Our seasonal range needs a battery-powered octopus decoration for Halloween tables and shop shelves. Last season buyers asked for something that moves, and families will handle it.

1. Volume is 60,000 a year. The aim is a packed factory cost of US$5.50 or less, without cells.
2. All eight arms move, one after another round the body, so that a wave runs round. A full wave takes 1.5 to 3 seconds.
3. Each arm goes from nearly flat (its tip rising no more than 30° from the table) to curled right over (at least 170°).
4. The moving arms stay inside a 420 mm circle, and nothing rises above 130 mm.
5. Mass is at most 250 g with cells.
6. It runs at 3 V and about 0.9 W on ordinary household cells that the buyer changes. One set lasts at least 400 short runs.
7. A visitor starts a run of about ten seconds with one press, from at least 250 mm from the octopus's centre. Shops must also be able to leave it running.
8. Children aged six and up will hold an arm while it runs, bend it and force a curled one straight. Nothing may break, and it must run on when let go. It must also survive a fall from a table.
9. It meets ASTM F963, EN 71 and EN IEC 62115. The cells sit behind a cover that needs a tool and keeps its fixings. A cell put in backwards must do no harm.
10. Use is indoors and dry.

We are a toy maker with our own moulding hall, toolroom and assembly lines for gluing, welding, soldering and screwing. Suppliers within a day's drive do turning, die casting, sheet metal, wire forms, springs, cold heading, stamping, rubber, printing, circuit boards and small motors.

---

**One motor for eight arms**

The wave sets the layout. Eight arms at 45° spacing must do the same thing an eighth of a cycle apart. A motor in each arm would do it, but a small 3 V can motor weighs about 16 g. Seven more would add 110 g to a toy that I estimate at 165 g, which breaks the 250 g limit and the cost aim. So one motor drives everything, and each arm is curled by a tendon.

The arm's length comes from the room. I take six links, 128.5 mm in all, from a first hinge 52.7 mm from the centre. With the bead at its tip an arm reaches 185 mm, so the sweep is 370 mm. The arm stands highest about half curled, near 111 mm. Arms a quarter longer would break both limits.

**Arms that bend without pins**

Pinned links would need 48 pins per toy, and the cost aim rules that out. I mould the hinges in one with the links, as webs 4.4 mm long in a hard TPE, about 45 Shore D. They thin from 1.2 mm at the root to 0.7 mm at the tip. The third joint bends most, 45° at full curl: its strain is 0.75 × 0.785 / (2 × 4.4) = 6.7 %. The V notches above the webs close only at 76° or more, so they don't stop the curl.

An arm in one moulding would need a core about 157 mm long and only 1.9 mm thick at its end, which the melt would push aside. I split the arm in the second link. A spigot 4 mm long goes into a socket, and both are melted on a hot tool and pushed together. The moulds part sideways, so the notches widen toward both flanks.

The tendon is one PA6 moulding: hook, flat strap of 2.4 × 0.8 mm and bead, 144.5 mm from hook shoulder to bead centre. Tied cord would need adjusting eight times per toy. Here the mould sets the length, and a strap can also push a little as the arm opens.

**Sixteen millimetres, eight times over**

From nearly flat to curled over is about 170°, or 3 rad. At a mean lever of some 5.4 mm that takes 16 mm of tendon. The tendon starts 2 mm short, so an arm is never quite straight. I reckon on 10.7° of total curl per millimetre: 21° at the slack end and 193° at the tight end.

A wobbling disc could pull all eight tendons. At 20 mm radius it would tilt 24°, and every tendon would have to turn a right angle to go outward. With a friction coefficient of 0.2 each corner adds about 37 % to the pull. I prefer a flat answer: a crank with 8 mm throw, whose 5 mm pin passes through four crossed Scotch yokes. Each yoke serves two opposite arms, pulling one while it lets out the other. The plates are 1.5 mm thick with 0.1 mm between them, so the stack is 6.3 mm high. Two yoke shapes fill four levels, because the upper pair lies upside down.

The pin can push a yoke 8 mm off its centreline. At 12 N that is 96 N·mm, and guides about 43 mm apart take it with 2.2 N each. The end blocks run out of their guides on each stroke, so blocks and ribs have ramps to lead them back in. Tendon hooks snap behind barbs in the yokes' slit jaws, so an arm bent downward doesn't unhook itself.

**Torque, and a child holding on**

I estimate 2 N per tendon at full curl. If all four arms being pulled carried that at once, the crank would need 2 N × 8 mm × 2.6 = 42 mN·m. The motor gives 0.7 mN·m at 7,500 rpm. Spur gears alone would need five stages of about 3:1, and the arms could drive them back. A single-start worm gives 24:1 at once and, at a lead angle of 5.7°, largely holds the pose. Spur stages of 10:30 and 10:34 bring the total to 244.8:1, so the crank turns at 30.6 rpm. At 35 % efficiency it gets 0.7 × 244.8 × 0.35 = 60 mN·m.

A stalled motor could give four times that, so the last gear is loose on its shaft and drives through six ramped face teeth under a spring. With the teeth lifted the spring gives 16 N, and 16 N × 4.75 mm × tan(40° + 11°) is close to 0.1 N·m. At mid-stroke that puts about 12 N on a single tendon, or about 6 MPa in the strap. With the crank at dead centre the clutch can't help; then a curled arm that is forced straight should fold its webs at about 35 N, or 18 MPa in the strap.

**Fitting it into an octopus**

The motor lies along the head with the switch behind it, which is why the head is 98 mm long. The cells lie in the round base, 58.6 mm across. Two AAs side by side need 29 mm of width, where the base is only 48 mm long inside, and an AA is 50.5 mm. Two AAAs fit.

Each plus contact sits 0.5 mm behind lips that only a cell's pip can pass, so a reversed cell carries no current. The door's M2 screw has a thinned neck in a hole smaller than its thread, and stays with the door.

A switch on the head selects running on, or ten seconds per press. Radio would cost more than a wire, so the button sits on a two-core lead with about 265 mm on the table. The head's supply plug has three ways and the motor's two, so they can't be exchanged on the board. Supply wires climb in a duct past the yokes, and no wire crosses a joint.

**Making and assembling it**

At 60,000 a year every plastic piece is injection moulded in its own colour, without paint. Shells, base and gearbox are ABS, with walls of 1.4 to 1.8 mm and draft of 0.5° or more on most drawn faces. Acetal meets nylon at every mesh. The output shaft is cold headed and knurled, since turning its steps would cost more. Contacts are stamped brass. Motor, switches, connectors, gear pins and screws are bought.

The gearbox is filled from above, closed and screwed into the lower head; board and switch follow, then the top. The head is laid on its crown. Each yoke goes over the crank pin with its two arms hooked on, and each root drops into its arch. One clamp closes the chamber and holds all eight roots. Then the base is plugged in and screwed on. Service runs backwards through the same screws; the button is glued and is replaced whole.

**Check against the brief**

- Cost: not costed; parts, moulding, assembly and packing must be summed against US$5.50 before release. One motor, hinges without pins, unpainted mouldings, the headed shaft and the wired button serve it.
- Wave: met by calculation at the motor's rated 7,500 rpm, 1.96 s within 1.5 to 3 s; on fresh cells it is faster and on nearly empty ones slower, both to be tested.
- Curl: 21° to 193° by estimate; to be tested. Arms being let out will lag and sag at the root.
- Room: 370 mm sweep in a 420 mm circle, met; about 111 mm high against 130 mm, to be confirmed on moving samples.
- Mass: estimated at 165 g. It may come nearer 200 g, still under 250 g; to be weighed.
- Power: 3 V × 0.3 A = 0.9 W, with no margin; to be tested. 400 runs × 10 s × 0.3 A = 0.33 Ah, against roughly 0.8 Ah in an alkaline AAA, so 400 runs should fit; also to be tested.
- Controls: distance is met; the button reaches more than 320 mm from the centre with its lead straight, and 250 mm is asked. The switch lets the toy run on, but a set then lasts only about 0.8 / 0.3 = 2.7 h; the buyer must say whether that is enough for shops. Webs, tendons and motor need an endurance run for it. The ten seconds hang on the timer's components, which aren't in the model yet; to be chosen and tested.
- Held and forced arms, falls: to be tested.
- Standards: to be tested. The door and the reversed-cell guard are built in.
- Indoor, dry use: met, and so there are no seals.

Some weak spots stay open. The output shaft runs directly in greased ABS, which is cheap but will wear; if the endurance run opens the bores too far, they need bushes. Some ABS mouldings keep sharp inside corners, which need radii before the fall test judges them. The button has some play. The 0.5 A resettable fuse, also not modelled, must ride through a starting current near 1.2 A and a slipping clutch; its trip time must be checked against both before it is ordered.

design.py (build123d, millimetres) builds the pieces and their assembly, and ends with product, the parts list, where each made piece names the folder of its shop programs. Part 1 of 2:

FILE: design.py
"""Animated octopus: one motor turns a crank, whose four crossed yokes pull eight tendons in turn and curl eight six-jointed arms."""

import functools
import math
from itertools import accumulate

from build123d import *


# Moulding and fastening
DRAFT, RIB_DRAFT = 1.0, 0.6
WALL, SHELL = 1.4, 1.8  # inner mouldings, head
SCREW_D, SCREW_HEAD_D, SCREW_HEAD_H, LONG_SCREW, SHORT_SCREW = 2.3, 4.4, 1.9, 8, 6
PILOT_D, CLEAR_D, BOSS_D, WELL_D = 1.8, 2.5, 4.8, 5.2
SPIGOT_D, SPIGOT_H, SPIGOT_PLAY = 3.4, 0.9, 0.2
PRESS, PIN_PRESS, SOFT_PRESS = 0.04, 0.03, 0.2  # interference on a diameter: in acetal and nylon, in ABS, in the arms' elastomer

# Arms. Each row of sizes runs from joint 1 to the tip; heights count from the hinge line, the middle of the webs.
ARMS = ["front", "front left", "left", "rear left", "rear", "rear right", "right", "front right"]
ARM_STEP = 360 / len(ARMS)
ROOT_R, HINGE_Z = 52.7, 16.3
PITCH = [26, 24.5, 22, 20.5, 20, 15.5]
STATION = [0, *accumulate(PITCH)]
WIDTH = [14, 12, 10.8, 9.8, 8.9, 8, 7.2]
HEIGHT = [12, 10.5, 9.2, 8.3, 7.4, 6.7, 6.1]
BELLY = 1  # below the hinge line
NOTCH = [11.8, 9.4, 8.2, 7.1, 5.9, 5.2]  # half its length on the arm's back
WEB_T, WEB_L, WEB_R = [1.2, 0.9, 0.75, 0.7, 0.7, 0.7], 4.4, 1  # living hinges: 5 to 7% of strain in the stroke, 10% at the end of the range
RANGE = [(-35, 35), (-10, 60), (-10, 70), (-10, 70), (-10, 70), (-10, 50)]
NICK, NICK_ANGLE = 0.78, 28  # width at a hinge, as a share of the arm's, and how it widens again
SUCKER_AT, SUCKER_SHARE, SUCKER_H, ROOT_SUCKERS = (0.29, 0.71), 0.54, 0.5, (-7, -16.5)
SEAM_X, SEAM_W = STATION[1] + 10.3, 0.5  # where the arm's two mouldings meet, in link 2
SEAM_PLUG_L, SEAM_PLUG_WALL = 4, 1.2  # the inner moulding's spigot
INNER_TUNNEL = [(0, 6.1, 1, 5.9), (SEAM_X + SEAM_PLUG_L, 5, 1.7, 5.3)]  # x, width, floor and roof at two places along each core
OUTER_TUNNEL = [(SEAM_X + SEAM_PLUG_L, 5, 1.4, 5.3), (STATION[-1], 3.4, 2.2, 4.1)]
TUNNEL_CORNER, BEAD_Z = 0.6, sum(OUTER_TUNNEL[1][2:]) / 2
ROOT_W, ROOT_H, SHOULDER_R = 15, 12.7, 29.8
FLANGE_R, FLANGE_T, FLANGE_W, FLANGE_H, THROAT_W, THROAT_H = 24.2, 2.4, 14.4, 12, 10.6, 10.6  # the root's end, which locks behind the head's skirt
CHAMBER_R, CHAMBER_W, CHAMBER_PLAY = 39.6, 7.2, 0.4  # the room in the root for the yoke's end

# Tendons
STRAP_W, STRAP_T, TIP_BEAD_D, TIP_BEAD_OUT = 2.4, 0.8, 4, 1.8
STEM_L, HOOK_W, HOOK_L, HOOK_T, HOOK_NECK_W, HOOK_NECK_L, HOOK_TAIL = 3, 3.2, 3, 1.4, 1.6, 2.8, 1.5
PRE_PULL = 2  # by which a tendon at the slack end of its stroke is shorter than a straight arm
SHARE = [1.2, 2, 2.5, 2.2, 1.8, 1]
POSE = [(-6, 7, 5, 6, 6, 6), (-13, 9, 17, 23, 17, 5), (-14, 21, 27, 29, 25, 15), (-6, 32, 41, 33, 27, 21),
        (11, 41, 42, 39, 36, 25), (15, 34, 34, 33, 32, 33), (5, 28, 34, 32, 24, 17), (2, 19, 20, 20, 16, 10)]

# Base, cells and contacts
BODY_R, BASE_H, BASE_EDGE = 29.3, HINGE_Z - BELLY, 1.2
BODY_SCREW_R, BODY_SCREW_AT, BODY_SEAT_Z = 26.8, (67.5, 112.5, 247.5, 292.5), 13
CELL_D, CELL_L, CELL_Y, CELL_Z = 10.3, 44.3, 5.5, 7.2  # AAA, IEC LR03: 43.3 to 44.5 long, with a pip 0.8 high at least and 3.8 across at most
BAY_X, BAY_Y, BAY_TOP, SLOT_W, LIP_T = 24.6, 11, 12.5, 0.9, 1.2
PLUS_GAP, MINUS_GAP = 4.4, 5  # between the lips: only a pip reaches the plus contact, 0.5 behind them, so a reversed cell carries no current
MARK_X, MARK_L, MARK_W, MARK_DEPTH = 16, 4.5, 1, 0.3
DOOR_X, DOOR_Y, DOOR_SLIDE, DOOR_PLAY, DOOR_SCREW_Y, DOOR_CUP_D, DOOR_CUP_H = 24.6, 12.3, 1.7, 0.2, 17, 7.4, 6.6
DOOR_SEAT_Z, KEEPER_T, KEEPER_D, INSERT_D, INSERT_L = 2.1, 1.2, 1.7, 3, 4
CAPTIVE_D, CAPTIVE_L, CAPTIVE_THREAD_L, CAPTIVE_NECK_D, CAPTIVE_HEAD = 2, 8, 3, 1.4, (4, 1.6)  # M2
TAB_W, TAB_Y, TAB_L = 6, 15.9, 1.6
STRIP_T, STRIP_BEND_R, CONTACT_X, CONTACT_Z, CONTACT_H = 0.3, 0.6, BAY_X - 0.1, 1.6, 10.7
WING_L, WING_ANGLE, NIB_D, NIB_H = 1.6, 20, 1, 1.2
CONTACT_W, BRIDGE_W, SOLDER_TAB_W, SOLDER_TAB_H, SOLDER_HOLE_Y = 5.8, 17, 1.8, 4, 13.6
PLUS_X = CONTACT_X - STRIP_T - NIB_H
CELL_SPRING_WIRE, CELL_SPRING_D, CELL_SPRING_COILS, CELL_SPRING_FREE = 0.35, 4.1, 2.5, 5.8  # 2.1 N on the shortest cell, 3.5 N on the longest
CELL_SPRING_L = CONTACT_X - STRIP_T + PLUS_X - CELL_L
CRADLE_Y, CRADLE_SEAT_Z, CRADLE_TOP = -21.8, 5.2, 9.5

# Crank, yokes and arm clamp
THROW, CRANK_ANGLE, OVER_TRAVEL, SLIDE_PLAY = 8, 106, 0.3, 0.15
YOKES = len(ARMS) // 2
YOKE_Z, YOKE_T, YOKE_GAP, YOKE_W, YOKE_RIM, YOKE_WAIST = HINGE_Z + 5, 1.5, 0.1, 6, 2.6, 8
STACK_H, INNER_LEVEL, OUTER_LEVEL = YOKES * (YOKE_T + YOKE_GAP) - YOKE_GAP, 0.5, 1.5
BLOCK_X, YOKE_X, JAW_L, POCKET_DRAFT, POCKET_PLAY = 22, 31, 2.5, 2, 0.15  # each end block, from the yoke's middle
JAW_SLIT_L, JAW_SLIT_W, BARB_L, BARB_PLAY = 7.5, 1, 1.5, 0.2  # the jaws spring apart and snap over the hook's neck; their slit is narrower than the rib above it
CLAMP_Z, CLAMP_R, DISH_R, DISH_H = YOKE_Z - STACK_H / 2 - YOKE_GAP, 27.6, 11.5, 0.8
CLAMP_SCREW_R, CLAMP_SCREW_AT = 21.5, (22.5, 157.5, 202.5, 337.5)
GUIDE_R, CEILING_R, CEILING_Z = 18.6, 13.4, YOKE_Z + STACK_H / 2 + SLIDE_PLAY
RAMP_L, RAMP_H = 1.7, 1  # lead-ins, where a yoke runs onto the clamp or under a rib
DUCT_R, DUCT_AT, DUCT_D, DUCT_Z, WIRE_D = 25.8, 337.5, 2.8, 20, 0.9  # the duct passes a crimped JST PH contact
CRANK_PIN_D, CRANK_Z, CRANK_HUB_D, CRANK_ARM_Z, CRANK_ARM_T, CRANK_TOP = 5, CLAMP_Z - 0.4, 7, CEILING_Z + 0.1, 3, 34.2
TENDON_L = ROOT_R + STATION[-1] + TIP_BEAD_OUT - PRE_PULL - (THROW + YOKE_X - JAW_L)  # from the hook's shoulders to the bead's centre

# Gear train, 24 x 30/10 x 34/10 = 244.8 to 1
MODULE, PRESSURE_ANGLE, ADDENDUM, SHIFT, BACKLASH, CENTRE_PLAY = 0.5, 20, 1.15, 0.3, 0.04, 0.1
WORM_WHEEL_TEETH, PINION_TEETH, MIDDLE_TEETH, OUTPUT_TEETH = 24, 10, 30, 34
WORM_D, WORM_L, WORM_GAP, WORM_LEAD = 5, 10, 2, math.pi * MODULE
WHEEL_Y, MOTOR_Y, MOTOR_Z, MOTOR_RPM = -12, -20.2, 47.4, 7500
MOTOR_W, MOTOR_H, MOTOR_L, MOTOR_NOSE, MOTOR_TAIL, MOTOR_SHAFT = 20.1, 15.1, 25, (6.15, 1.7), (9.9, 2.3), (2, 9.4)  # size 130
TERMINAL_X, TERMINAL_L = 7.5, 4.5
DOG_Z, DOG_D, DOG_H, DOG_TEETH, DOG_TOOTH_H, DOG_TOOTH_W, DOG_FLANK = 36.2, 12, 3, 6, 0.8, 2.8, 40
OUTPUT_Z, OUTPUT_FACE = DOG_Z + DOG_H, 3
MIDDLE_Z, MIDDLE_PINION_H, MIDDLE_FACE = OUTPUT_Z, 4.1, 2.2
WHEEL_Z, WHEEL_PINION_H, WHEEL_FACE = 43.2, 2.7, 3
GEAR_PIN_D, GEAR_PIN_L, GEAR_PIN_Z, RUN_PLAY, END_PLAY = 2, 16, 35.2, 0.1, 0.1  # ISO 2338
SHAFT_D, SHAFT_Z, SHAFT_L, COLLAR_D, COLLAR_Z, COLLAR_H, BEARING_D = 3.6, 26, 26, 6, 48.4, 1.2, 7
CRANK_SEAT_D, DOG_SEAT_D, GEAR_SEAT_D = 3.2, 3.9, 4.3  # steps, so that no bore passes over a knurl but its own
SPRING_WIRE, SPRING_D, SPRING_COILS, SPRING_FREE, SPRING_L = 0.7, 5.9, 3.5, 8.8, COLLAR_Z - OUTPUT_Z - OUTPUT_FACE  # 12.5 N, and 16 N with the teeth lifted

# Gearbox
CASE_Z, CASE_ROOF, CASE_ROOM = 34.4, 50.8, (-19.9, 10.2, -19, 11.4)
CASE_SCREWS, CASE_EARS, CASE_BOSS_TOP = ((6.1, -14.9), (-15.8, 7.3)), ((-14.8, -38), (13.5, 13.5)), 50

# Head. The outline is its radius from the crank's axis, from the front round to the back at even steps.
HEAD_OUTLINE = [30.5, 30.5, 30.4, 30.1, 30, 30.1, 31, 33.5, 38.3, 45.4, 55.1, 63.9, 67.3]
SEAM_Z, CROWN_Y, CROWN_H, FULLNESS = 42, -16, 28, 2.2
NECK_Z, NECK_R, FLOOR_Z, LIP_H = 30.5, 29.7, 31.2, 1.4
BELLY_OUTSIDE = [(NECK_Z, 0), (31.3, 0.25), (32.8, 0.5), (35, 0.72), (38, 0.9), (SEAM_Z, 1)]  # height, and how far the neck has grown into the outline
BELLY_INSIDE = [(32.7, 0.22), (34.4, 0.5), (36.4, 0.72), (38.9, 0.9), (SEAM_Z, 0.985), (45, 1.01)]
EYE_TURN, EYE_LEAN, EYE_OUT, EYE_Z = 30, 20, 26.7, 54
EYE_D, EYE_RIM_D, EYE_SINK, EYE_WALL, BROW_FLARE, BROW_L, BROW_BLEND = 16.6, 19.5, 0.6, 2.4, 20, 12, 5
EYE_SEAT = 38  # half angle of the conical seat, so that one slide draws both
HEAD_SCREWS, HEAD_BOSS_Z = ((0, 17), (19, -49), (-19, -49)), 47
SWITCH_Y, SWITCH_Z, SWITCH_HOLES, SWITCH_TRAVEL, SWITCH_BODY, SWITCH_EAR_T = -57.6, 48.5, 15, 3, (10, 5.6, 5), 0.5
LEVER_W, LEVER_H, KNOB_D, KNOB_FLANGE_D, KNOB_Z, KNOB_H, KNOB_SLOPE = 2, 6.5, 5.4, 7, 49.4, 13, 38

# Timer board, lying along y
BOARD_AT, BOARD_W, BOARD_L, BOARD_T, BOARD_CORNER, BOARD_HOLES = (19, -18, 39), 14, 48, 1.2, 1, (20.8, -14.2)
SUPPLY_Y, MOTOR_PLUG_Y, BUTTON_PLUG_Y = 15.6, -7.8, -19.6
PIN_PITCH, PIN_HOLE_D, SOCKET, SOCKET_OFFSET, PLUG_H = 2, 0.75, (5.9, 4.5, 6), 0.55, 8  # JST PH, two ways; each further way adds a pitch
WAYS, SUPPLY_WAYS = 2, 3  # the board's supply plug is too wide for any socket but its own; its middle way is empty

# Button and its lead
BUTTON_AT, BUTTON_TURN, BUTTON_D, BUTTON_H, BUTTON_WALL = (-105.7, -61), 57, 18, 7, 1.2
SLIT_R, SLIT_W, TONGUE_HALF, TONGUE_X, PAD_D, PAD_H = 3.8, 0.8, 2.7, 5.8, 5.8, 0.4
BUTTON_BOARD_D, BUTTON_BOARD_FLAT, BUTTON_BOARD_Z, BUTTON_BOARD_T, BUTTON_PAD_X, LEAD_HOLE_D = 13, 5.9, 2.2, 0.8, -4.4, 0.9
BUTTON_ROOF, LEAD_Z, LEAD_GRIP = 1.05, 3.55, 0.7  # a roof thin enough for the tongue to bend, and the gap that squeezes the lead
TACT, TACT_H, TACT_TRAVEL, PIP_GAP, TONGUE_BEND = (4.2, 3.2, 1.7), 2.5, 0.2, 0.05, 2
LEAD_PATH = [(7, -53), (2, -62), (3, -72), (5.3, -83), (5.2, -96), (4, -114), (2, -133), (-1.2, -145), (-12.5, -157), (-36, -167.7), (-50, -170), (-64, -168),
             (-84, -158), (-93, -145.5), (-98, -133), (-102.2, -115), (-105.4, -96), (-108, -83.5)]

UP = (Align.CENTER, Align.CENTER, Align.MIN)
CUT = Mode.SUBTRACT


def polar(r, angle):
    return r * math.cos(math.radians(angle)), r * math.sin(math.radians(angle))


def slope(angle):
    return math.tan(math.radians(angle))


def boss(d, z0, z1, at=(0, 0), draft=RIB_DRAFT):
    """A round boss or hole: d across at z0, narrowing toward z1."""
    plane, h = Plane((*at, z0), x_dir=(1, 0, 0), z_dir=(0, 0, z1 - z0)), abs(z1 - z0)
    return Solid.make_cone(d / 2, d / 2 - h * slope(draft), h, plane) if draft else Solid.make_cylinder(d / 2, h, plane)


def hole(d, z0, z1, at=(0, 0)):
    return boss(d, z0, z1, at, 0)


def pilot(mouth, bottom, at=(0, 0)):
    """A cored hole for a tapping screw."""
    return boss(PILOT_D + 0.1, mouth, bottom, at)


def slab(x0, x1, y0, y1, z0, z1, r=0, draft=DRAFT):
    """A block, rib or pocket with corners of radius r: that size at z0, narrowing toward z1."""
    with BuildPart() as p:
        with BuildSketch():
            Rectangle(x1 - x0, y1 - y0)
        extrude(amount=abs(z1 - z0), taper=draft)
        if r:
            fillet([e for e in p.edges() if abs(e.tangent_at().Z) > 0.9], min(r, min(x1 - x0, y1 - y0) / 2 - abs(z1 - z0) * slope(draft) - 0.05))
    return p.part.moved(Location(((x0 + x1) / 2, (y0 + y1) / 2, z0), (0 if z1 > z0 else 180, 0, 0)))


def turned(points):
    """A body of revolution about z from its (radius, z) corners."""
    with BuildPart() as p:
        with BuildSketch(Plane.XZ):
            Polygon(*points, align=None)
        revolve(axis=Axis.Z)
    return p.part


def sideways(points, half, draft=DRAFT):
    """An (x, z) outline drawn out to both sides, with draft from the middle."""
    with BuildPart() as p:
        with BuildSketch():
            Polygon(*points, align=None)
        extrude(amount=half, dir=(0, 0, 1), taper=draft)
        mirror(about=Plane.XY)
    return p.part.moved(Rot(90, 0, 0))


# Arms. Each is two mouldings with their hinges in one with them: root, link 1 and the stub of link 2; and the rest of link 2 with links 3 to 6.
# Both are built straight, as they are moulded, along x from joint 1.


def between(x, xs, sizes):
    """The size at x, on straight lines through the sizes at xs."""
    n = max([0] + [n for n in range(len(xs) - 1) if xs[n] <= x])
    return sizes[n] + (sizes[n + 1] - sizes[n]) * (x - xs[n]) / (xs[n + 1] - xs[n])


def arm_section(x, less=0.0):
    """The arm's rounded six-sided section at x."""
    xs = [SHOULDER_R - ROOT_R, *STATION]
    w, h, belly = between(x, xs, [ROOT_W, *WIDTH]) - 2 * less, between(x, xs, [ROOT_H, *HEIGHT]) - less, BELLY - less
    side = [(0.42 * w, 0.2 - belly), (0.515 * w, 0.3 * h), (0.3 * w, 0.97 * h)]
    with BuildSketch() as s:
        Polygon((0, -belly), *side, (0, h), *[(-y, z) for y, z in side[::-1]], align=None)
        for (y, z), r in zip(side, (0.11 * w, 0.3 * w, 0.2 * w)):
            fillet([v for v in s.vertices() if abs(abs(v.X) - y) + abs(v.Y - z) < 1e-4], r)
    return Plane.YZ.offset(x) * s.face()


def arm_skin(x0, x1, less=0.0):
    with BuildPart() as p:
        loft([arm_section(x, less) for x in (x0, *[x for x in STATION[:-1] if x0 < x < x1], x1)], ruled=True)
    return p.part


def tunnel_size(rows, x):
    """Width, floor and roof at x."""
    xs, *columns = zip(*rows)
    return [between(x, xs, column) for column in columns]


def tunnel_section(x, w, floor, roof, more=0.0):
    with BuildSketch() as s:
        with Locations((0, (floor + roof) / 2)):
            RectangleRounded(w + 2 * more, roof - floor + 2 * more, TUNNEL_CORNER + more)
    return Plane.YZ.offset(x) * s.face()


def inner_tunnel(x0, x1):
    """The inner moulding's hollow: the chamber for the yoke's end, a funnel, and the tendon's way."""
    end = CHAMBER_R - ROOT_R
    chamber = CHAMBER_W, tunnel_size(INNER_TUNNEL, end)[1], YOKE_Z - HINGE_Z + STACK_H / 2 + CHAMBER_PLAY
    with BuildPart() as p:
        loft([tunnel_section(x0, *chamber, (end - x0) * slope(RIB_DRAFT)), tunnel_section(end, *chamber), *[tunnel_section(x, *tunnel_size(INNER_TUNNEL, x)) for x in (end + 3, x1)]], ruled=True)
    return p.part


def outer_tunnel(x0, x1):
    with BuildPart() as p:
        loft([tunnel_section(x, *tunnel_size(OUTER_TUNNEL, x)) for x in (x0, x1)])
    return p.part


def seam_plug(length, less=0.0):
    """The spigot at the seam, or set in by the weld's interference, its socket."""
    size = tunnel_size(OUTER_TUNNEL, SEAM_X)
    with BuildPart() as p:
        loft([tunnel_section(SEAM_X + x, *size, SEAM_PLUG_WALL - less - x * slope(DRAFT) - lead) for x, lead in ((-0.3, 0), (length - 0.4, 0), (length, 0.4))], ruled=True)
    return p.part


def hollow(x, floor, half, rim):
    """A notch across the arm at x, from a web's face at height floor out to half its length at height rim. It opens toward both flanks for draft."""
    outlines = []
    for y in (-ROOT_W, 0, ROOT_W):
        foot, run, rise = WEB_L / 2 + 0.3 + abs(y) * slope(2 * DRAFT), 1.5 * (half - WEB_L / 2 - 0.3), 1.5 * (rim - floor)
        with BuildSketch() as s:
            Polygon((-foot, floor), (foot, floor), (foot + run, floor + rise), (-foot - run, floor + rise), align=None)
            fillet([v for v in s.vertices() if abs(v.Y - floor) < 1e-4], WEB_R)
        outlines.append(Plane((x, y, 0), x_dir=(1, 0, 0), z_dir=(0, -1, 0)) * s.face())
    with BuildPart() as p:
        loft(outlines, ruled=True)
    return p.part


def nicks(x, w):
    """The two round-bottomed nicks in the flanks at x."""
    depth = (1 - NICK) * w
    with BuildPart() as p:
        with BuildSketch():
            waist = NICK * w / 2 - 0.2
            Polygon((x, waist), (x + depth / slope(NICK_ANGLE), waist + depth), (x - depth / slope(NICK_ANGLE), waist + depth), align=None)
            fillet(vertices().sort_by(Axis.Y)[0], 1.5)
            mirror(about=Plane.XZ)
        extrude(amount=ROOT_H + 2, both=True)
    return p.part


def hinge_cuts(j):
    """What leaves the web of joint j: the notch in the back, a shallow trough in the belly, and the nicks."""
    return [hollow(STATION[j], WEB_T[j] / 2, NOTCH[j], HEIGHT[j]), hollow(STATION[j], -WEB_T[j] / 2, WEB_L / 2 + 1.2, -BELLY), nicks(STATION[j], WIDTH[j])]


def seam_groove():
    return slab(SEAM_X - SEAM_W / 2, SEAM_X + SEAM_W / 2, -ROOT_W, ROOT_W, -3, ROOT_H, draft=0) - arm_skin(SEAM_X - 1, SEAM_X + 1, SEAM_W / 2)


def sucker(x):
    d = SUCKER_SHARE * between(max(x, 0), STATION, WIDTH)
    with BuildPart() as p:
        with Locations((x, 0, -BELLY - SUCKER_H)):
            Cylinder(d / 2, 2 * SUCKER_H, align=UP)
        fillet(p.edges().sort_by(Axis.Z)[0], 0.9 * SUCKER_H)
    return p.part


SUCKERS = [x + share * length for x, length in zip(STATION, PITCH) for share in SUCKER_AT]


@functools.cache
def inner_moulding():
    shoulder, back, foot = SHOULDER_R - ROOT_R, FLANGE_R - ROOT_R, CLAMP_Z - HINGE_Z
    front = back + FLANGE_T
    with BuildPart() as p:
        add(arm_skin(shoulder - 1, SEAM_X))
        add(sideways([(shoulder, -3), (SEAM_X + 1, -3), (SEAM_X + 1, ROOT_H + 1), (shoulder, ROOT_H + 1)], ROOT_W), mode=Mode.INTERSECT)
        for j in (0, 1):
            add(hinge_cuts(j), mode=CUT)
        add([sucker(x) for x in (*ROOT_SUCKERS, *SUCKERS) if x < SEAM_X])
        add(seam_groove(), mode=CUT)
        add(seam_plug(SEAM_PLUG_L))
        add(sideways([(back + 1, foot + 0.3), (front, foot + 0.3), (front, -BELLY), (shoulder - 0.5, -BELLY), (shoulder + 1, 0.5 - BELLY), (shoulder + 1, THROAT_H), (back + 1, THROAT_H)], THROAT_W / 2, RIB_DRAFT))
        add(sideways([(back, foot), (front - 0.1, foot), (front - 0.1, FLANGE_H - 0.6), (front - 0.7, FLANGE_H), (back + 0.6, FLANGE_H), (back, FLANGE_H - 0.6)], FLANGE_W / 2, RIB_DRAFT))
        add(inner_tunnel(back - 1, SEAM_X + SEAM_PLUG_L + 1), mode=CUT)
    return p.part


@functools.cache
def outer_moulding():
    tip, high = STATION[-1], HEIGHT[-1]
    with BuildPart() as p:
        add(arm_skin(SEAM_X, tip + 1))
        add(sideways([(SEAM_X - 1, -3), (tip - 2.7, -3), (tip, 0.6 - BELLY), (tip, high - 0.6), (tip - ROOT_H + high, ROOT_H), (SEAM_X - 1, ROOT_H)], ROOT_W), mode=Mode.INTERSECT)
        add(nicks(tip + 0.6, WIDTH[-1]), mode=CUT)
        for j in range(2, len(PITCH)):
            add(hinge_cuts(j), mode=CUT)
        add([sucker(x) for x in SUCKERS if x > SEAM_X])
        add([seam_groove(), seam_plug(SEAM_PLUG_L + 0.2, SOFT_PRESS / 2)], mode=CUT)
        add(outer_tunnel(SEAM_X, tip + 1), mode=CUT)
    return p.part


def stretch(moulding, x0=None, x1=None):
    """What lies between x0 and x1. A moulding that bends is listed as its stiff stretches, so that these can be posed and moved; it is never cut there"""
    with BuildPart() as p:
        add(moulding)
        for x, keep in ((x0, Keep.TOP), (x1, Keep.BOTTOM)):
            if x is not None:
                split(bisect_by=Plane.YZ.offset(x), keep=keep)
    return p.part


def make_arm_root():
    return stretch(inner_moulding(), None, STATION[0])


def make_arm_link_1():
    return stretch(inner_moulding(), *STATION[0:2])


def make_arm_link_2_stub():
    return stretch(inner_moulding(), STATION[1])


def make_arm_link_2():
    return stretch(outer_moulding(), None, STATION[2])


def make_arm_link_3():
    return stretch(outer_moulding(), *STATION[2:4])


def make_arm_link_4():
    return stretch(outer_moulding(), *STATION[3:5])


def make_arm_link_5():
    return stretch(outer_moulding(), *STATION[4:6])


def make_arm_link_6():
    return stretch(outer_moulding(), STATION[5])


@functools.cache
def tendon_moulding():
    """Hook, flat strap and bead in one, along x from the hook's shoulders. The hook passes through every tunnel; the bead's stem is tight in the last, so the strap pushes too."""
    w, floor, roof = tunnel_size(OUTER_TUNNEL, STATION[-1])
    stem, half, neck, tail = TENDON_L - TIP_BEAD_OUT - STEM_L, (roof - floor) / 2, HOOK_NECK_W / 2, HOOK_NECK_L + HOOK_TAIL
    with BuildPart() as p:
        with BuildSketch():
            side = [(-HOOK_L, neck), (1 - HOOK_L, HOOK_W / 2), (0, HOOK_W / 2), (0, neck), (HOOK_NECK_L, neck), (HOOK_NECK_L + HOOK_TAIL / 2, STRAP_W / 2), (tail, STRAP_W / 2)]
            Polygon(*[(x, -y) for x, y in side], *side[::-1], align=None)
        extrude(amount=HOOK_T / 2, both=True)
        with BuildSketch(Plane.XZ):  # ramps down to the strap, and a nose that finds each tunnel
            ramps = [[(tail - HOOK_TAIL / 2, HOOK_T / 2), (tail, STRAP_T / 2), (tail, HOOK_T / 2)], [(-HOOK_L, HOOK_T / 2), (-HOOK_L, STRAP_T / 2), (1 - HOOK_L, HOOK_T / 2)]]
            for corners in ramps:
                Polygon(*corners, align=None)
            mirror(about=Plane.XZ)
        extrude(amount=HOOK_W, both=True, mode=CUT)
        with BuildSketch(Plane.YZ.offset(tail)):
            Rectangle(STRAP_W, STRAP_T)
        extrude(amount=stem - tail)
        loft([tunnel_section(x, w, -half, half, more) for x, more in ((stem, -0.3), (stem + 1, SOFT_PRESS / 2), (TENDON_L, SOFT_PRESS / 2))], ruled=True)
        with Locations((TENDON_L, 0, 0)):
            Sphere(TIP_BEAD_D / 2)
    return p.part


def make_tendon_hook():
    return stretch(tendon_moulding(), None, HOOK_NECK_L + HOOK_TAIL)


def make_tip_bead():
    return stretch(tendon_moulding(), TENDON_L - TIP_BEAD_OUT - STEM_L)


def tendon_mouth(j):
    """Where the taut tendon leaves the tunnels at joint j: how far from the hinge, and how high."""
    roof = tunnel_size(INNER_TUNNEL if STATION[j] < SEAM_X else OUTER_TUNNEL, STATION[j])[2]
    return between(roof, (WEB_T[j] / 2, HEIGHT[j]), (WEB_L / 2 + 0.3, NOTCH[j])), roof - STRAP_T / 2 - 0.1


def arm_frame(a):
    """Arm a's outward direction, from the crank's axis at the hinges' height."""
    return Rot(0, 0, 90 + ARM_STEP * a) * Pos(0, 0, HINGE_Z)


def link_frames(a):
    """Where the mouldings' origin lies for the root and for each of the six links of arm a."""
    frames = [arm_frame(a) * Pos(ROOT_R, 0, 0)]
    for x, angle in zip(STATION, POSE[a]):
        frames.append(frames[-1] * Pos(x, 0, 0) * Rot(0, -angle, 0) * Pos(-x, 0, 0))
    return frames


def yoke_shift(a):
    """How far the crank has moved arm a's yoke out toward it."""
    return polar(THROW, 90 + ARM_STEP * a - CRANK_ANGLE)[0]


# Base


def bay_room():
    """The cell bay with its contact slots, polarity marks and the door's recess, open from below."""
    recess_x, recess_y, cup = DOOR_X + DOOR_PLAY, DOOR_Y + DOOR_PLAY, DOOR_CUP_D / 2 + DOOR_PLAY
    lips = BAY_X - SLOT_W - LIP_T
    with BuildPart() as p:
        add(slab(-lips, lips, -BAY_Y, BAY_Y, 0, BAY_TOP, draft=0.5))
        for x0, x1, y0, y1 in ((BAY_X - SLOT_W, BAY_X, 0.6, BAY_Y - 0.6), (BAY_X - SLOT_W, BAY_X, 0.6 - BAY_Y, -0.6), (-BAY_X, SLOT_W - BAY_X, 0.4 - BAY_Y, BAY_Y - 0.4)):
            add(slab(x0, x1, y0, y1, 0, BAY_TOP, draft=0.5))
        with PolarLocations(0, 2):
            add(slab(lips - 1, BAY_X - 0.4, CELL_Y - PLUS_GAP / 2, CELL_Y + PLUS_GAP / 2, 0, BAY_TOP, draft=RIB_DRAFT))
            add(slab(0.4 - BAY_X, 1 - lips, CELL_Y - MINUS_GAP / 2, CELL_Y + MINUS_GAP / 2, 0, BAY_TOP, draft=RIB_DRAFT))
        with BuildSketch(Plane.XY.offset(BAY_TOP)):
            with GridLocations(2 * MARK_X, 2 * CELL_Y, 2, 2):
                Rectangle(MARK_W, MARK_L)
            with Locations((MARK_X, CELL_Y), (-MARK_X, -CELL_Y)):
                Rectangle(MARK_L, MARK_W)
        extrude(amount=MARK_DEPTH)
        add(slab(-recess_x, recess_x, -recess_y, recess_y + DOOR_SLIDE, 0, WALL, r=2.6))
        add(slab(-cup, cup, DOOR_SCREW_Y - cup, DOOR_SCREW_Y + cup + DOOR_SLIDE, 0, DOOR_CUP_H, r=cup - 0.2))
        add(slab(-cup, cup, recess_y, DOOR_SCREW_Y, 0, WALL))
        add(hole(INSERT_D, DOOR_CUP_H - 0.5, DOOR_CUP_H + INSERT_L + 1, (0, DOOR_SCREW_Y)))
    return p.part


def door_window():
    return slab(-TAB_W / 2 - DOOR_PLAY, TAB_W / 2 + DOOR_PLAY, -TAB_Y - DOOR_PLAY, -DOOR_Y - 0.1, 0, 2 * WALL + 0.1, draft=0)


def screw_scallop(angle):
    return slab(BODY_SCREW_R - WELL_D / 2, BODY_SCREW_R + 8, -WELL_D / 2, WELL_D / 2, 0, BODY_SEAT_Z, r=WELL_D / 2 - 0.1).moved(Rot(0, 0, angle))


def socket_cradle():
    """Two cheeks with ledges for the supply socket; its wires leave between them."""
    x, y = SOCKET[0] / 2 + 0.05, SOCKET[1] / 2 + 0.05
    with BuildPart() as p:
        add(slab(-x - WALL, x + WALL, -y - WALL, y + WALL, 0, CRADLE_TOP, r=1, draft=RIB_DRAFT))
        add([slab(-x - 0.05, x + 0.05, -y - 0.05, y + 0.05, CRADLE_TOP, CRADLE_SEAT_Z, draft=RIB_DRAFT), slab(1 - x, x - 1, -2 * y, 2 * y, CRADLE_TOP, 0, draft=RIB_DRAFT)], mode=CUT)
    return p.part.moved(Pos(0, CRADLE_Y, 0))


def base_room():
    """The hollow of the base, less all that stands in it."""
    cup, insert = DOOR_CUP_D / 2 + DOOR_PLAY + WALL, INSERT_D / 2 + 1.7
    with BuildPart() as p:
        add(boss(2 * (BODY_R - WALL), BASE_H + 10, WALL, draft=DRAFT))
        add(slab(-BAY_X - WALL, BAY_X + WALL, -BAY_Y - WALL, BAY_Y + WALL, 0, BAY_TOP + WALL, r=1, draft=RIB_DRAFT), mode=CUT)
        add(slab(-BODY_R, BODY_R, -DOOR_Y - 1.6, DOOR_Y + DOOR_SLIDE + 1.6, 0, 2 * WALL), mode=CUT)
        add(slab(-cup, cup, BAY_Y, DOOR_SCREW_Y + cup + DOOR_SLIDE, 0, DOOR_CUP_H + WALL, r=3), mode=CUT)
        add(boss(2 * insert, 0, DOOR_CUP_H + INSERT_L + 1 + WALL, (0, DOOR_SCREW_Y)), mode=CUT)
        for angle in BODY_SCREW_AT:
            add(slab(BODY_SCREW_R - WELL_D / 2 - WALL, BODY_R + 4, -WELL_D / 2 - WALL, WELL_D / 2 + WALL, 0, BASE_H, r=3.5).moved(Rot(0, 0, angle)), mode=CUT)
        add(socket_cradle(), mode=CUT)
    return p.part


def make_base():
    with BuildPart() as p:
        add(boss(2 * BODY_R, BASE_H, 0, draft=1.5))
        fillet(p.edges().sort_by(Axis.Z)[0], BASE_EDGE)
        add(base_room(), mode=CUT)
        add(bay_room(), mode=CUT)
        add(door_window(), mode=CUT)
        add([slab(BAY_X - SLOT_W + 0.12, BAY_X - 0.08, y - 1.2, y + 1.2, BAY_TOP - 1, BASE_H, draft=0) for y in (CELL_Y, -CELL_Y)], mode=CUT)
        for angle in BODY_SCREW_AT:
            at = polar(BODY_SCREW_R, angle)
            add([screw_scallop(angle), hole(CLEAR_D, 0, BASE_H, at), hole(SPIGOT_D + SPIGOT_PLAY, BASE_H - SPIGOT_H - 0.1, BASE_H, at)], mode=CUT)
    return p.part


def make_battery_door():
    """The screw's neck slides in the keeper, a hole smaller than its thread. Undone, the thread draws back into the cup, and the door can slide."""
    with BuildPart() as p:
        with BuildSketch():
            RectangleRounded(2 * DOOR_X, 2 * DOOR_Y, 2.4)
            with Locations((0, -DOOR_Y)):
                Rectangle(TAB_W, 2 * (TAB_Y - DOOR_Y))
            with Locations((0, DOOR_Y)):
                Rectangle(DOOR_CUP_D - 0.4, 2 * (DOOR_SCREW_Y - DOOR_Y))
        extrude(amount=WALL)
        add(boss(DOOR_CUP_D, 0, DOOR_CUP_H, (0, DOOR_SCREW_Y), DRAFT))
        with BuildSketch(Plane.YZ):  # the tab that hooks over the base's floor
            Polygon((-TAB_Y, WALL), (-TAB_Y + WALL, WALL), (-TAB_Y + WALL, 2 * WALL), (-TAB_Y - TAB_L, 2 * WALL), (-TAB_Y - TAB_L, WALL + 0.4), (-TAB_Y - 1, WALL + 0.1), (-TAB_Y, WALL + 0.1), align=None)
        extrude(amount=TAB_W / 2, both=True)
        add([slab(x - 0.5, x + 0.5, 1 - BAY_Y, BAY_Y - 3, WALL, CELL_Z - CELL_D / 2 - 0.1) for x in (-12, 12)])  # ribs under the cells
        at = (0, DOOR_SCREW_Y)
        add([boss(WELL_D - 0.3, 0, DOOR_SEAT_Z, at), hole(KEEPER_D, 0, DOOR_CUP_H, at), boss(2 * CAPTIVE_D, DOOR_CUP_H, DOOR_SEAT_Z + KEEPER_T, at)], mode=CUT)
    return p.part


def bent_strip(angle, length, width):
    """A flange that leaves the sheet's edge at x = 0 toward +x and rises by angle."""
    inner, outer, centre = STRIP_BEND_R, STRIP_BEND_R + STRIP_T, Vector(0, STRIP_BEND_R + STRIP_T)
    on = lambda r, turn: centre + Vector(polar(r, turn - 90))
    run = Vector(polar(length, angle))
    with BuildPart() as p:
        with BuildSketch(Plane.XZ):
            with BuildLine():
                ThreePointArc(on(outer, 0), on(outer, angle / 2), on(outer, angle))
                Polyline(on(outer, angle), on(outer, angle) + run, on(inner, angle) + run, on(inner, angle))
                ThreePointArc(on(inner, angle), on(inner, angle / 2), on(inner, 0))
                Line(on(inner, 0), on(outer, 0))
            make_face()
        extrude(amount=width / 2, both=True)
    return p.part


def make_contact(width, nibs, tab):
    """A plate with wings that wedge in the bay's slot, and a nib for each cell: it meets the pip, or centres the spring. y runs up the bay."""
    nib = lambda z0: boss(NIB_D + 2 * NIB_H, z0, z0 + NIB_H, draft=45)
    with BuildPart() as p:
        with BuildSketch():
            Rectangle(width, CONTACT_H, align=(Align.CENTER, Align.MIN))
            if tab:
                Rectangle(SOLDER_TAB_W, CONTACT_H + SOLDER_TAB_H, align=(Align.CENTER, Align.MIN))
                with Locations((0, SOLDER_HOLE_Y)):
                    Circle(WIRE_D / 2, mode=CUT)
        extrude(amount=STRIP_T)
        with Locations(Location((width / 2, CONTACT_H / 2, 0)), Location((-width / 2, CONTACT_H / 2, 0), 180)):
            add(bent_strip(WING_ANGLE, WING_L, CONTACT_H))
        with Locations([(x, CELL_Z - CONTACT_Z, 0) for x in nibs]):
            add(nib(STRIP_T))
            add(nib(0), mode=CUT)
    return p.part


def make_cell_contact():
    return make_contact(CONTACT_W, [0], True)


def make_bridge_contact():
    return make_contact(BRIDGE_W, [-CELL_Y, CELL_Y], False)


def coil(d, wire, length):
    with BuildPart() as p:
        Cylinder(d / 2, length, align=UP)
        Cylinder(d / 2 - wire, length, align=UP, mode=CUT)
    return p.part


def make_cell_spring():
    return coil(CELL_SPRING_D, CELL_SPRING_WIRE, CELL_SPRING_L)


# Clamp, yokes, crank and gear train


def guide_cheek():
    """One wall of a yoke's guide, with a lead-in; its outer end stops the root's flange."""
    inner, high = YOKE_W / 2 + SLIDE_PLAY, STACK_H + YOKE_GAP
    with BuildPart() as p:
        add(slab(GUIDE_R, FLANGE_R - 0.1, inner, inner + WALL, 0, high, draft=0.5))
        chamfer(p.edges().group_by(Axis.Z)[-1], 0.4)
    return p.part


def make_arm_clamp():
    """Shuts the crank chamber from below, holds the eight roots in their arches, and guides both ends of each yoke. z = 0 is the face that the yokes slide on."""
    with BuildPart() as p:
        with BuildSketch():
            RegularPolygon(FLANGE_R + FLANGE_T - 0.1, len(ARMS), major_radius=False, rotation=ARM_STEP / 2)
            Circle(CLAMP_R, mode=Mode.INTERSECT)
            with Locations([polar(BODY_SCREW_R, angle) for angle in BODY_SCREW_AT]):
                Circle(BOSS_D / 2 + 0.3, mode=CUT)
            with Locations([polar(CLAMP_SCREW_R, angle) for angle in CLAMP_SCREW_AT]):
                Circle(CLEAR_D / 2, mode=CUT)
            with Locations(Location(polar(DUCT_R + 1, DUCT_AT), DUCT_AT)):
                SlotCenterToCenter(2, DUCT_D + 1, mode=CUT)
        extrude(amount=-WALL)
        add(boss(2 * (DISH_R + 2 * DISH_H) + 1, -WALL, -WALL - DISH_H, draft=45))  # a dish under the crank pin
        add(boss(2 * (DISH_R + DISH_H), 0, -DISH_H, draft=45), mode=CUT)
        with PolarLocations(0, len(ARMS)):
            add([guide_cheek(), guide_cheek().moved(Pos(0, -YOKE_W - 2 * SLIDE_PLAY - WALL, 0))])
        for angle in CLAMP_SCREW_AT:  # sockets for the head's bosses
            at = polar(CLAMP_SCREW_R, angle)
            add(boss(BOSS_D + 2.2, 0, SPIGOT_H, at, 5))
            add(boss(BOSS_D + 0.3, SPIGOT_H, 0, at, 8), mode=CUT)
    return p.part


def jaw_slit(way):
    """The slit between a yoke's jaws, from its upper (1) or lower (-1) face to the pocket's floor."""
    return slab(YOKE_X - JAW_SLIT_L, YOKE_X + 0.5, -JAW_SLIT_W / 2, JAW_SLIT_W / 2, way * STACK_H / 2, -HOOK_T / 2, r=0.4, draft=0.5)


def barb_window():
    """The room for the hook's neck under the jaws' barbs, open through the floor."""
    half = HOOK_NECK_W / 2 + 2 * SLIDE_PLAY
    return slab(YOKE_X - BARB_L - 0.4, YOKE_X + 1, -half, half, -STACK_H / 2, HOOK_T / 2 + BARB_PLAY, draft=3)


def make_yoke(level):
    """A Scotch yoke for two opposite arms. The four cross on the crank pin, so its plate lies so many levels below z = 0, the middle of the stack; its end blocks are as high as the stack."""
    plate, slot = -level * (YOKE_T + YOKE_GAP), CRANK_PIN_D + 2 * RUN_PLAY
    reach, jaw, half = THROW + OVER_TRAVEL, YOKE_X - JAW_L, YOKE_W / 2
    with BuildPart() as p:
        with BuildSketch(Plane.XY.offset(plate)):
            SlotCenterToCenter(2 * reach, slot + 2 * YOKE_RIM, rotation=90)
            rail = [(YOKE_WAIST, -half - 1), (YOKE_WAIST, half + 1), (slot / 2 + YOKE_RIM - 0.7, reach + 2.6)]
            Polygon((rail[2][0], -rail[2][1]), *rail, *[(-x, y) for x, y in rail[::-1]], (-rail[2][0], -rail[2][1]), align=None)
            Rectangle(2 * BLOCK_X + 1, YOKE_W)
            fillet([v for v in vertices() if abs(abs(v.X) - YOKE_WAIST) + abs(abs(v.Y) - half) < 1e-4], 0.9)
            SlotCenterToCenter(2 * reach, slot, rotation=90, mode=CUT)
        extrude(amount=YOKE_T / 2, both=True)
        with BuildPart(mode=Mode.PRIVATE) as block:
            add([slab(BLOCK_X, YOKE_X, -half, half, plate, way * STACK_H / 2, r=0.8, draft=0.5) for way in (1, -1)])
            with BuildSketch(Plane.XZ):  # the block leaves clamp and rib on each stroke; wherever it stands proud of the plate, a ramp leads it back in
                for way in (1, -1):
                    face = way * STACK_H / 2
                    if abs(face - plate) > YOKE_T:
                        Polygon((BLOCK_X, face - way * RAMP_H), (BLOCK_X + RAMP_L, face), (BLOCK_X, face), align=None)
            extrude(amount=half, both=True, mode=CUT)
            mouth, neck = STACK_H / 2 * slope(POCKET_DRAFT) + POCKET_PLAY / 2, HOOK_NECK_W / 2 + SLIDE_PLAY  # the hook's head lies in a tapered pocket, behind two barbed jaws
            add(slab(jaw - HOOK_L - mouth, jaw + mouth, -HOOK_W / 2 - mouth, HOOK_W / 2 + mouth, STACK_H / 2, -HOOK_T / 2, draft=POCKET_DRAFT), mode=CUT)
            add([slab(jaw - 1, YOKE_X - BARB_L, -neck, neck, STACK_H / 2, -HOOK_T / 2), jaw_slit(1), jaw_slit(-1), barb_window()], mode=CUT)
            with BuildSketch(Plane.YZ.offset(jaw)):  # the barbs' lead-in
                Polygon((0, -HOOK_T / 2), (neck, STACK_H / 2), (-neck, STACK_H / 2), align=None)
            extrude(amount=JAW_L, mode=CUT)
        with PolarLocations(0, 2):
            add(block.part)
    return p.part


def make_inner_yoke():
    return make_yoke(INNER_LEVEL)


def make_outer_yoke():
    return make_yoke(OUTER_LEVEL)


def shaft_bore(d, z0, z1, at=(0, 0)):
    """A bore with a lead-in at z1."""
    lead = math.copysign(0.3, z1 - z0)
    return turned([(0, z0), (d / 2, z0), (d / 2, z1 - lead), (d / 2 + 0.3, z1), (0, z1)]).moved(Pos(*at))


def make_crank():
    """z = 0 is its top face; the pin points down, through all four yokes."""
    arm, tip = CRANK_ARM_Z - CRANK_TOP, CRANK_Z - CRANK_TOP
    with BuildPart() as p:
        with BuildSketch(Plane.XY.offset(arm)):
            with Locations((THROW / 2, 0)):
                SlotCenterToCenter(THROW, CRANK_HUB_D + 0.2)
        extrude(amount=CRANK_ARM_T)
        add(boss(CRANK_HUB_D, arm + CRANK_ARM_T, 0))
        add(boss(CRANK_PIN_D, arm, tip, (THROW, 0)))
        chamfer(p.edges().sort_by(Axis.Z)[0], 0.5)
        add([shaft_bore(CRANK_SEAT_D - 2 * PRESS, arm, 0), boss(2.2, arm + CRANK_ARM_T, tip + WALL, (THROW, 0))], mode=CUT)
    return p.part

def gear_outline(teeth, shift=0.0, thinning=BACKLASH):
    """Involute teeth, the first on +x."""
    pitch, alpha = MODULE * teeth / 2, math.radians(PRESSURE_ANGLE)
    base, root, tip = pitch * math.cos(alpha), pitch - MODULE * (1.25 - shift), pitch + MODULE * (ADDENDUM + min(shift, 0))
    involute = lambda a: math.tan(a) - a
    half = lambda r: math.degrees((MODULE * (math.pi / 2 + 2 * shift * math.tan(alpha)) - thinning) / (2 * pitch) + involute(alpha) - involute(math.acos(min(base / r, 1))))
    start = max(base, root)
    step = 360 / teeth
    arc = lambda *spots: Edge.make_three_point_arc(*(polar(r, angle) for r, angle in spots))
    tooth = [arc(*[(r, side * half(r)) for r in (start, (start + tip) / 2, tip)]) for side in (-1, 1)]
    tooth += [arc((tip, -half(tip)), (tip, 0), (tip, half(tip))), arc((root, half(start)), (root, step / 2), (root, step - half(start)))]
    if root < base:
        tooth += [Edge.make_line(polar(root, side * half(base)), polar(base, side * half(base))) for side in (-1, 1)]
    return Face(Wire([edge.rotate(Axis.Z, step * n) for n in range(teeth) for edge in tooth]))


def make_compound_gear(wheel, pinion_h, face):
    with BuildPart() as p:
        extrude(gear_outline(PINION_TEETH, SHIFT), amount=pinion_h, dir=(0, 0, 1))
        extrude(wheel.moved(Pos(0, 0, pinion_h)), amount=face, dir=(0, 0, 1))
        add(shaft_bore(GEAR_PIN_D + RUN_PLAY, pinion_h + face, 0), mode=CUT)
    return p.part


def make_worm_wheel():
    return make_compound_gear(gear_outline(WORM_WHEEL_TEETH), WHEEL_PINION_H, WHEEL_FACE)


def make_middle_gear():
    return make_compound_gear(gear_outline(MIDDLE_TEETH, -SHIFT), MIDDLE_PINION_H, MIDDLE_FACE)


def clutch_teeth(r0, r1, depth):
    """The ramped face teeth of the slip clutch, hanging from z = 0."""
    root, tip = DOG_TOOTH_W / 2, DOG_TOOTH_W / 2 - depth / slope(DOG_FLANK)
    with BuildPart() as p:
        with BuildSketch(Plane.YZ.offset(r0)):
            Polygon((-root, 0), (-tip, -depth), (tip, -depth), (root, 0), align=None)
        extrude(amount=r1 - r0)
    return [p.part.moved(Rot(0, 0, 360 * n / DOG_TEETH)) for n in range(DOG_TEETH)]


def make_output_gear():
    with BuildPart() as p:
        extrude(gear_outline(OUTPUT_TEETH, -SHIFT), amount=OUTPUT_FACE, dir=(0, 0, 1))
        add(clutch_teeth(3.8, DOG_D / 2 - 0.3, DOG_TOOTH_H))
        add(shaft_bore(GEAR_SEAT_D + RUN_PLAY, 0, OUTPUT_FACE), mode=CUT)
    return p.part


def make_clutch_dog():
    """z = 0 is its notched face."""
    with BuildPart() as p:
        add(boss(DOG_D, 0, -DOG_H, draft=DRAFT))
        add(clutch_teeth(3.6, DOG_D / 2 + 1, DOG_TOOTH_H + 0.1), mode=CUT)
        add(shaft_bore(DOG_SEAT_D - 2 * PRESS, -DOG_H, 0), mode=CUT)
    return p.part


def make_clutch_spring():
    return coil(SPRING_D, SPRING_WIRE, SPRING_L)


def shaft_profile():
    """Crank seat, lower journal, dog seat, gear seat, collar and upper journal. Crank and dog stop on the cones above their seats."""
    crank, r, dog, gear, collar = (d / 2 for d in (CRANK_SEAT_D, SHAFT_D, DOG_SEAT_D, GEAR_SEAT_D, COLLAR_D))
    top, end = COLLAR_Z + COLLAR_H, SHAFT_Z + SHAFT_L
    corners = [(0, SHAFT_Z), (crank - 0.3, SHAFT_Z), (crank, SHAFT_Z + 0.3), (crank, CRANK_TOP - 0.25), (r, CRANK_TOP - 0.05), (r, DOG_Z), (dog, DOG_Z + 0.3), (dog, OUTPUT_Z - 0.25), (gear, OUTPUT_Z - 0.05),
               (gear, COLLAR_Z), (collar - 0.2, COLLAR_Z), (collar, COLLAR_Z + 0.2), (collar, top - 0.2), (collar - 0.2, top), (r, top), (r, end - 0.3), (r - 0.3, end), (0, end)]
    return [(radius, z - SHAFT_Z) for radius, z in corners]


def make_output_shaft():
    """Knurled under the crank and under the clutch dog; the collar seats the spring."""
    with BuildPart() as p:
        with BuildSketch(Plane.XZ):
            Polygon(*shaft_profile(), align=None)
        revolve(axis=Axis.Z)
    return p.part


def make_worm():
    """One right-hand start; a groove crosses +x at z = 0."""
    pitch, tip, root = WORM_D / 2, WORM_D / 2 + MODULE, WORM_D / 2 - 1.25 * MODULE
    half = lambda r: WORM_LEAD / 4 + BACKLASH + (r - pitch) * slope(PRESSURE_ANGLE)
    with BuildPart() as groove:
        with BuildLine():
            Helix(WORM_LEAD, WORM_LEAD, pitch)
        with BuildSketch(Plane.XZ):
            Polygon((root, -half(root)), (tip + 0.1, -half(tip + 0.1)), (tip + 0.1, half(tip + 0.1)), (root, half(root)), align=None)
        sweep(is_frenet=True)
    with BuildPart() as p:
        Cylinder(tip, WORM_L, align=UP, rotation=(0, 0, 45))
        for n in range(-1, math.ceil(WORM_L / WORM_LEAD) + 1):
            add(groove.part.moved(Pos(0, 0, n * WORM_LEAD)), mode=CUT)
        add(shaft_bore(MOTOR_SHAFT[0] - PRESS, WORM_L, 0), mode=CUT)
    return p.part


WHEEL_AT = (-(WORM_D + MODULE * WORM_WHEEL_TEETH) / 2 - CENTRE_PLAY, WHEEL_Y)
FIRST_CENTRES, SECOND_CENTRES = (MODULE * (PINION_TEETH + teeth) / 2 + CENTRE_PLAY for teeth in (MIDDLE_TEETH, OUTPUT_TEETH))
WHEEL_R = math.hypot(*WHEEL_AT)
MIDDLE_AT = polar(SECOND_CENTRES, math.degrees(math.atan2(WHEEL_Y, WHEEL_AT[0]) - math.acos((WHEEL_R ** 2 + SECOND_CENTRES ** 2 - FIRST_CENTRES ** 2) / (2 * WHEEL_R * SECOND_CENTRES))))
RATIO = WORM_WHEEL_TEETH * MIDDLE_TEETH * OUTPUT_TEETH / PINION_TEETH ** 2


def meshed(turn, teeth, at, mate_teeth, mate_at):
    """The turn at which a gear's mate has a gap opposite its tooth."""
    toward = math.degrees(math.atan2(mate_at[1] - at[1], mate_at[0] - at[0]))
    return toward + 180 + 180 / mate_teeth - (turn - toward) * teeth / mate_teeth


def rear_saddle(reach):
    """The opening for the motor's tail and terminals."""
    with BuildPart() as p:
        with BuildSketch(Plane.XZ.offset(MOTOR_L - MOTOR_Y - 1)):
            with Locations((0, MOTOR_Z)):
                Circle(MOTOR_TAIL[0] / 2 + 0.1)
                Rectangle(2 * TERMINAL_X + 2, 3)
        extrude(amount=reach + 1)
    return p.part


def case_half(gear_z, motor_z):
    """What both gearbox halves share: two chambers whose inner floors lie at these heights, the motor's saddles and two ears."""
    x0, x1, y0, y1 = CASE_ROOM
    way, half, back = math.copysign(1, gear_z - MOTOR_Z), MOTOR_W / 2 + 0.1, MOTOR_Y - MOTOR_L - 0.15
    with BuildPart() as p:
        add(slab(x0 - WALL, x1 + WALL, y0 - WALL, y1 + WALL, MOTOR_Z, gear_z + way * WALL, r=3.5))
        add(slab(-half - WALL, half + WALL, back - WALL, y0 - 0.1, MOTOR_Z, motor_z + way * WALL, r=1))
        with BuildSketch(Plane.XY.offset(MOTOR_Z)):
            for (x, y), (dx, dy) in zip(CASE_EARS, ((4, 0), (-3, -3))):
                SlotCenterPoint((x + dx / 2, y + dy / 2), (x, y), BOSS_D + 1.2)
        extrude(amount=way * WALL)
        add([slab(x0, x1, y0, y1, MOTOR_Z, gear_z, r=2.1), slab(-half, half, back, MOTOR_Y + 0.15, MOTOR_Z, motor_z, r=0.3)], mode=CUT)
        with BuildSketch(Plane.XZ.offset(-y0 - 0.3)):
            with Locations((0, MOTOR_Z)):
                Circle(MOTOR_NOSE[0] / 2 + 0.05)
        extrude(amount=3, mode=CUT)
        add(rear_saddle(3), mode=CUT)
    return p.part


def make_gearbox_tray():
    floor = CASE_Z + WALL
    with BuildPart() as p:
        add(case_half(floor, MOTOR_Z - MOTOR_H / 2))
        add(boss(BEARING_D, floor, DOG_Z - END_PLAY))
        for at, top in ((MIDDLE_AT, MIDDLE_Z - END_PLAY), (WHEEL_AT, WHEEL_Z - END_PLAY)):
            add(boss(4.2, floor, top, at))
            add(shaft_bore(GEAR_PIN_D - PIN_PRESS, GEAR_PIN_Z, top, at), mode=CUT)
        for at in CASE_SCREWS:
            add([boss(BOSS_D, floor, CASE_BOSS_TOP, at), boss(SPIGOT_D, CASE_BOSS_TOP, CASE_BOSS_TOP + SPIGOT_H, at, 5)])
            add(pilot(CASE_ROOF + 1, floor + 2, at), mode=CUT)
        add(hole(SHAFT_D + RUN_PLAY, CASE_Z, DOG_Z), mode=CUT)
        add([hole(SPIGOT_D + SPIGOT_PLAY, MOTOR_Z - WALL, MOTOR_Z, at) for at in CASE_EARS], mode=CUT)
    return p.part


def make_gearbox_cover():
    with BuildPart() as p:
        add(case_half(CASE_ROOF, MOTOR_Z + MOTOR_H / 2 + 0.1))
        bearing = COLLAR_Z + COLLAR_H + 2 * END_PLAY
        add(boss(BEARING_D, CASE_ROOF, bearing))
        add(shaft_bore(SHAFT_D + RUN_PLAY, CASE_ROOF + WALL, bearing), mode=CUT)
        for at, foot in ((MIDDLE_AT, MIDDLE_Z + MIDDLE_PINION_H + MIDDLE_FACE + 2 * END_PLAY), (WHEEL_AT, WHEEL_Z + WHEEL_PINION_H + WHEEL_FACE + 2 * END_PLAY)):
            add(boss(4.4, CASE_ROOF, foot, at))
            add(shaft_bore(GEAR_PIN_D + RUN_PLAY, GEAR_PIN_Z + GEAR_PIN_L + END_PLAY, foot, at), mode=CUT)
        for at in CASE_SCREWS:
            add(boss(BOSS_D + 1.4, CASE_ROOF, CASE_BOSS_TOP, at))
            add([hole(SPIGOT_D + SPIGOT_PLAY, CASE_BOSS_TOP, CASE_BOSS_TOP + SPIGOT_H + 0.1, at), hole(CLEAR_D, CASE_BOSS_TOP, CASE_ROOF + WALL, at)], mode=CUT)
        add([hole(CLEAR_D, MOTOR_Z, MOTOR_Z + WALL, at) for at in CASE_EARS], mode=CUT)
    return p.part


# Head


def head_outline(z, grown=1.0, inset=0.0, size=1.0):
    """The head's outline at z: grown from the round neck, set in by a wall, and shrunk toward the crown."""
    radii = HEAD_OUTLINE + HEAD_OUTLINE[-2:0:-1]
    points = [Vector(polar(NECK_R + (r - NECK_R) * grown, 90 + 360 * n / len(radii))) for n, r in enumerate(radii)]
    inward = [(points[(n + 1) % len(points)] - points[n - 1]).normalized().rotate(Axis.Z, 90) for n in range(len(points))]
    crown = Vector(0, CROWN_Y)
    points = [crown + (point + way * inset - crown) * size + Vector(0, 0, z) for point, way in zip(points, inward)]
    return Face(Wire([Edge.make_spline(points, periodic=True, parameters=list(range(len(points) + 1)))]))


def eye_plane(side):
    """On the eye's rim, looking out; side is 1 for the right eye."""
    out, up = polar(1, EYE_LEAN)
    return Plane((*polar(EYE_OUT, 90 - side * EYE_TURN), EYE_Z), x_dir=(*polar(1, 180 - side * EYE_TURN), 0), z_dir=(*polar(out, 90 - side * EYE_TURN), up))


@functools.cache
def dome(inset=0.0):
    """The solid head above its seam, with both brows; set in by a wall, the room inside it."""
    rows = []
    for n in range(12):
        across, up = polar(1, 7.5 * n)
        rise = up ** (2 / FULLNESS)
        rows.append(head_outline(SEAM_Z + (CROWN_H - inset) * rise, inset=inset, size=across ** (2 / FULLNESS) * (1 - 0.02 * rise)))
    sink = inset * EYE_WALL / SHELL
    with BuildPart() as p:
        loft([*rows, head_outline(SEAM_Z + CROWN_H - inset - 0.015, inset=inset, size=0.04)])
        for side in (1, -1):
            brow = boss(EYE_RIM_D - 2 * inset + 2 * BROW_L * slope(BROW_FLARE), -BROW_L, BROW_L / 2, draft=BROW_FLARE)
            add(brow.moved(Location(eye_plane(side))) & slab(-40, 40, 0, 40, SEAM_Z + 0.5, EYE_Z + 30, draft=0))
        fillet(p.faces().filter_by(GeomType.CONE).edges().filter_by(GeomType.BSPLINE), BROW_BLEND)
        for side in (1, -1):
            split(bisect_by=eye_plane(side).offset(-sink), keep=Keep.BOTTOM)
    return p.part


def seat_radius(depth):
    return EYE_D / 2 - (depth - EYE_SINK) * slope(EYE_SEAT)


def eye_socket(side):
    return boss(2 * seat_radius(-0.1), 0.1, -EYE_WALL - 0.3, draft=EYE_SEAT).moved(Location(eye_plane(side)))


def knob_slot():
    half, end = KNOB_D / 2 + 0.2, (KNOB_D + SWITCH_TRAVEL) / 2 + 0.4
    return slab(-end, end, SWITCH_Y - half, SWITCH_Y + half, KNOB_Z, SEAM_Z + CROWN_H, r=half - 0.1, draft=0)


def head_top_room():
    with BuildPart() as p:
        add(dome(SHELL))
        extrude(head_outline(SEAM_Z - 1, inset=SHELL / 2), amount=LIP_H + 1.2, dir=(0, 0, 1))
        for at in HEAD_SCREWS:
            add(boss(BOSS_D + 0.5, SEAM_Z + CROWN_H, HEAD_BOSS_Z, at, 0.5), mode=CUT)
            add(boss(SPIGOT_D, HEAD_BOSS_Z, HEAD_BOSS_Z - SPIGOT_H, at, 5), mode=CUT)
            add(pilot(HEAD_BOSS_Z - 1, HEAD_BOSS_Z + (13 if at[1] > 0 else 8.5), at))
    return p.part


def make_head_top():
    with BuildPart() as p:
        add(dome())
        add(head_top_room(), mode=CUT)
        add([eye_socket(1), eye_socket(-1), knob_slot()], mode=CUT)
    return p.part


def make_eye():
    rim, foot = EYE_D / 2 - 0.03, seat_radius(EYE_WALL) - 0.03
    with BuildPart() as p:
        with BuildSketch(Plane.XZ):
            with BuildLine():
                TangentArc((0, 0.7), (rim, -0.2), tangent=(1, 0))
                Polyline((rim, -0.2), (rim, -EYE_SINK), (foot, -EYE_WALL), (foot - 0.8, -EYE_WALL), (foot - 1, -1.2), (0, -0.8), (0, 0.7))
            make_face()
        revolve(axis=Axis.Z)
    return p.part


def board_point(y):
    return BOARD_AT[0], BOARD_AT[1] + y


def plug_window():
    x, y = board_point(BUTTON_PLUG_Y - SOCKET_OFFSET)
    return slab(x - 3.8, x + 3.8, y - 3.1, y + 3.1, NECK_Z - 1, BOARD_AT[2] - 0.5, r=0.8, draft=0)


def head_bottom_room():
    """The bowl's hollow and the air above it, less the posts that carry gearbox, board, switch and head."""
    with BuildPart() as p:
        loft([head_outline(z, grown, SHELL) for z, grown in BELLY_INSIDE])
        add(slab(-40, 40, -75, 40, SEAM_Z + LIP_H, SEAM_Z + 20, draft=0))
        add(boss(2 * (THROW + 5.2), FLOOR_Z, CASE_Z), mode=CUT)
        add([boss(WELL_D + 2 * WALL, FLOOR_Z, HEAD_BOSS_Z, at) for at in HEAD_SCREWS], mode=CUT)
        posts = [(at, MOTOR_Z - WALL, 36) for at in CASE_EARS] + [(board_point(y), BOARD_AT[2], 33.6) for y in BOARD_HOLES] + [((x, SWITCH_Y), SWITCH_Z, 39) for x in (-SWITCH_HOLES / 2, SWITCH_HOLES / 2)]
        for at, top, bottom in posts:
            add(boss(BOSS_D + 0.1, FLOOR_Z, top, at), mode=CUT)
            if at in CASE_EARS:  # a wider foot, as these carry the motor through a fall
                add([boss(BOSS_D + 1.6, FLOOR_Z, top, at, 3), boss(SPIGOT_D, top, top + SPIGOT_H, at, 5)], mode=CUT)
            add(pilot(top + 1, bottom, at))
    return p.part


def yoke_rib():
    """Holds a yoke's end down. The top yoke's rim swings in under its inner end, which is ramped."""
    with BuildPart() as p:
        add(slab(CEILING_R, FLANGE_R - 0.1, -WALL / 2, WALL / 2, FLOOR_Z, CEILING_Z, draft=RIB_DRAFT))
        split(bisect_by=Plane((CEILING_R + RAMP_L, 0, CEILING_Z), z_dir=(RAMP_H, 0, RAMP_L)), keep=Keep.TOP)
    return p.part
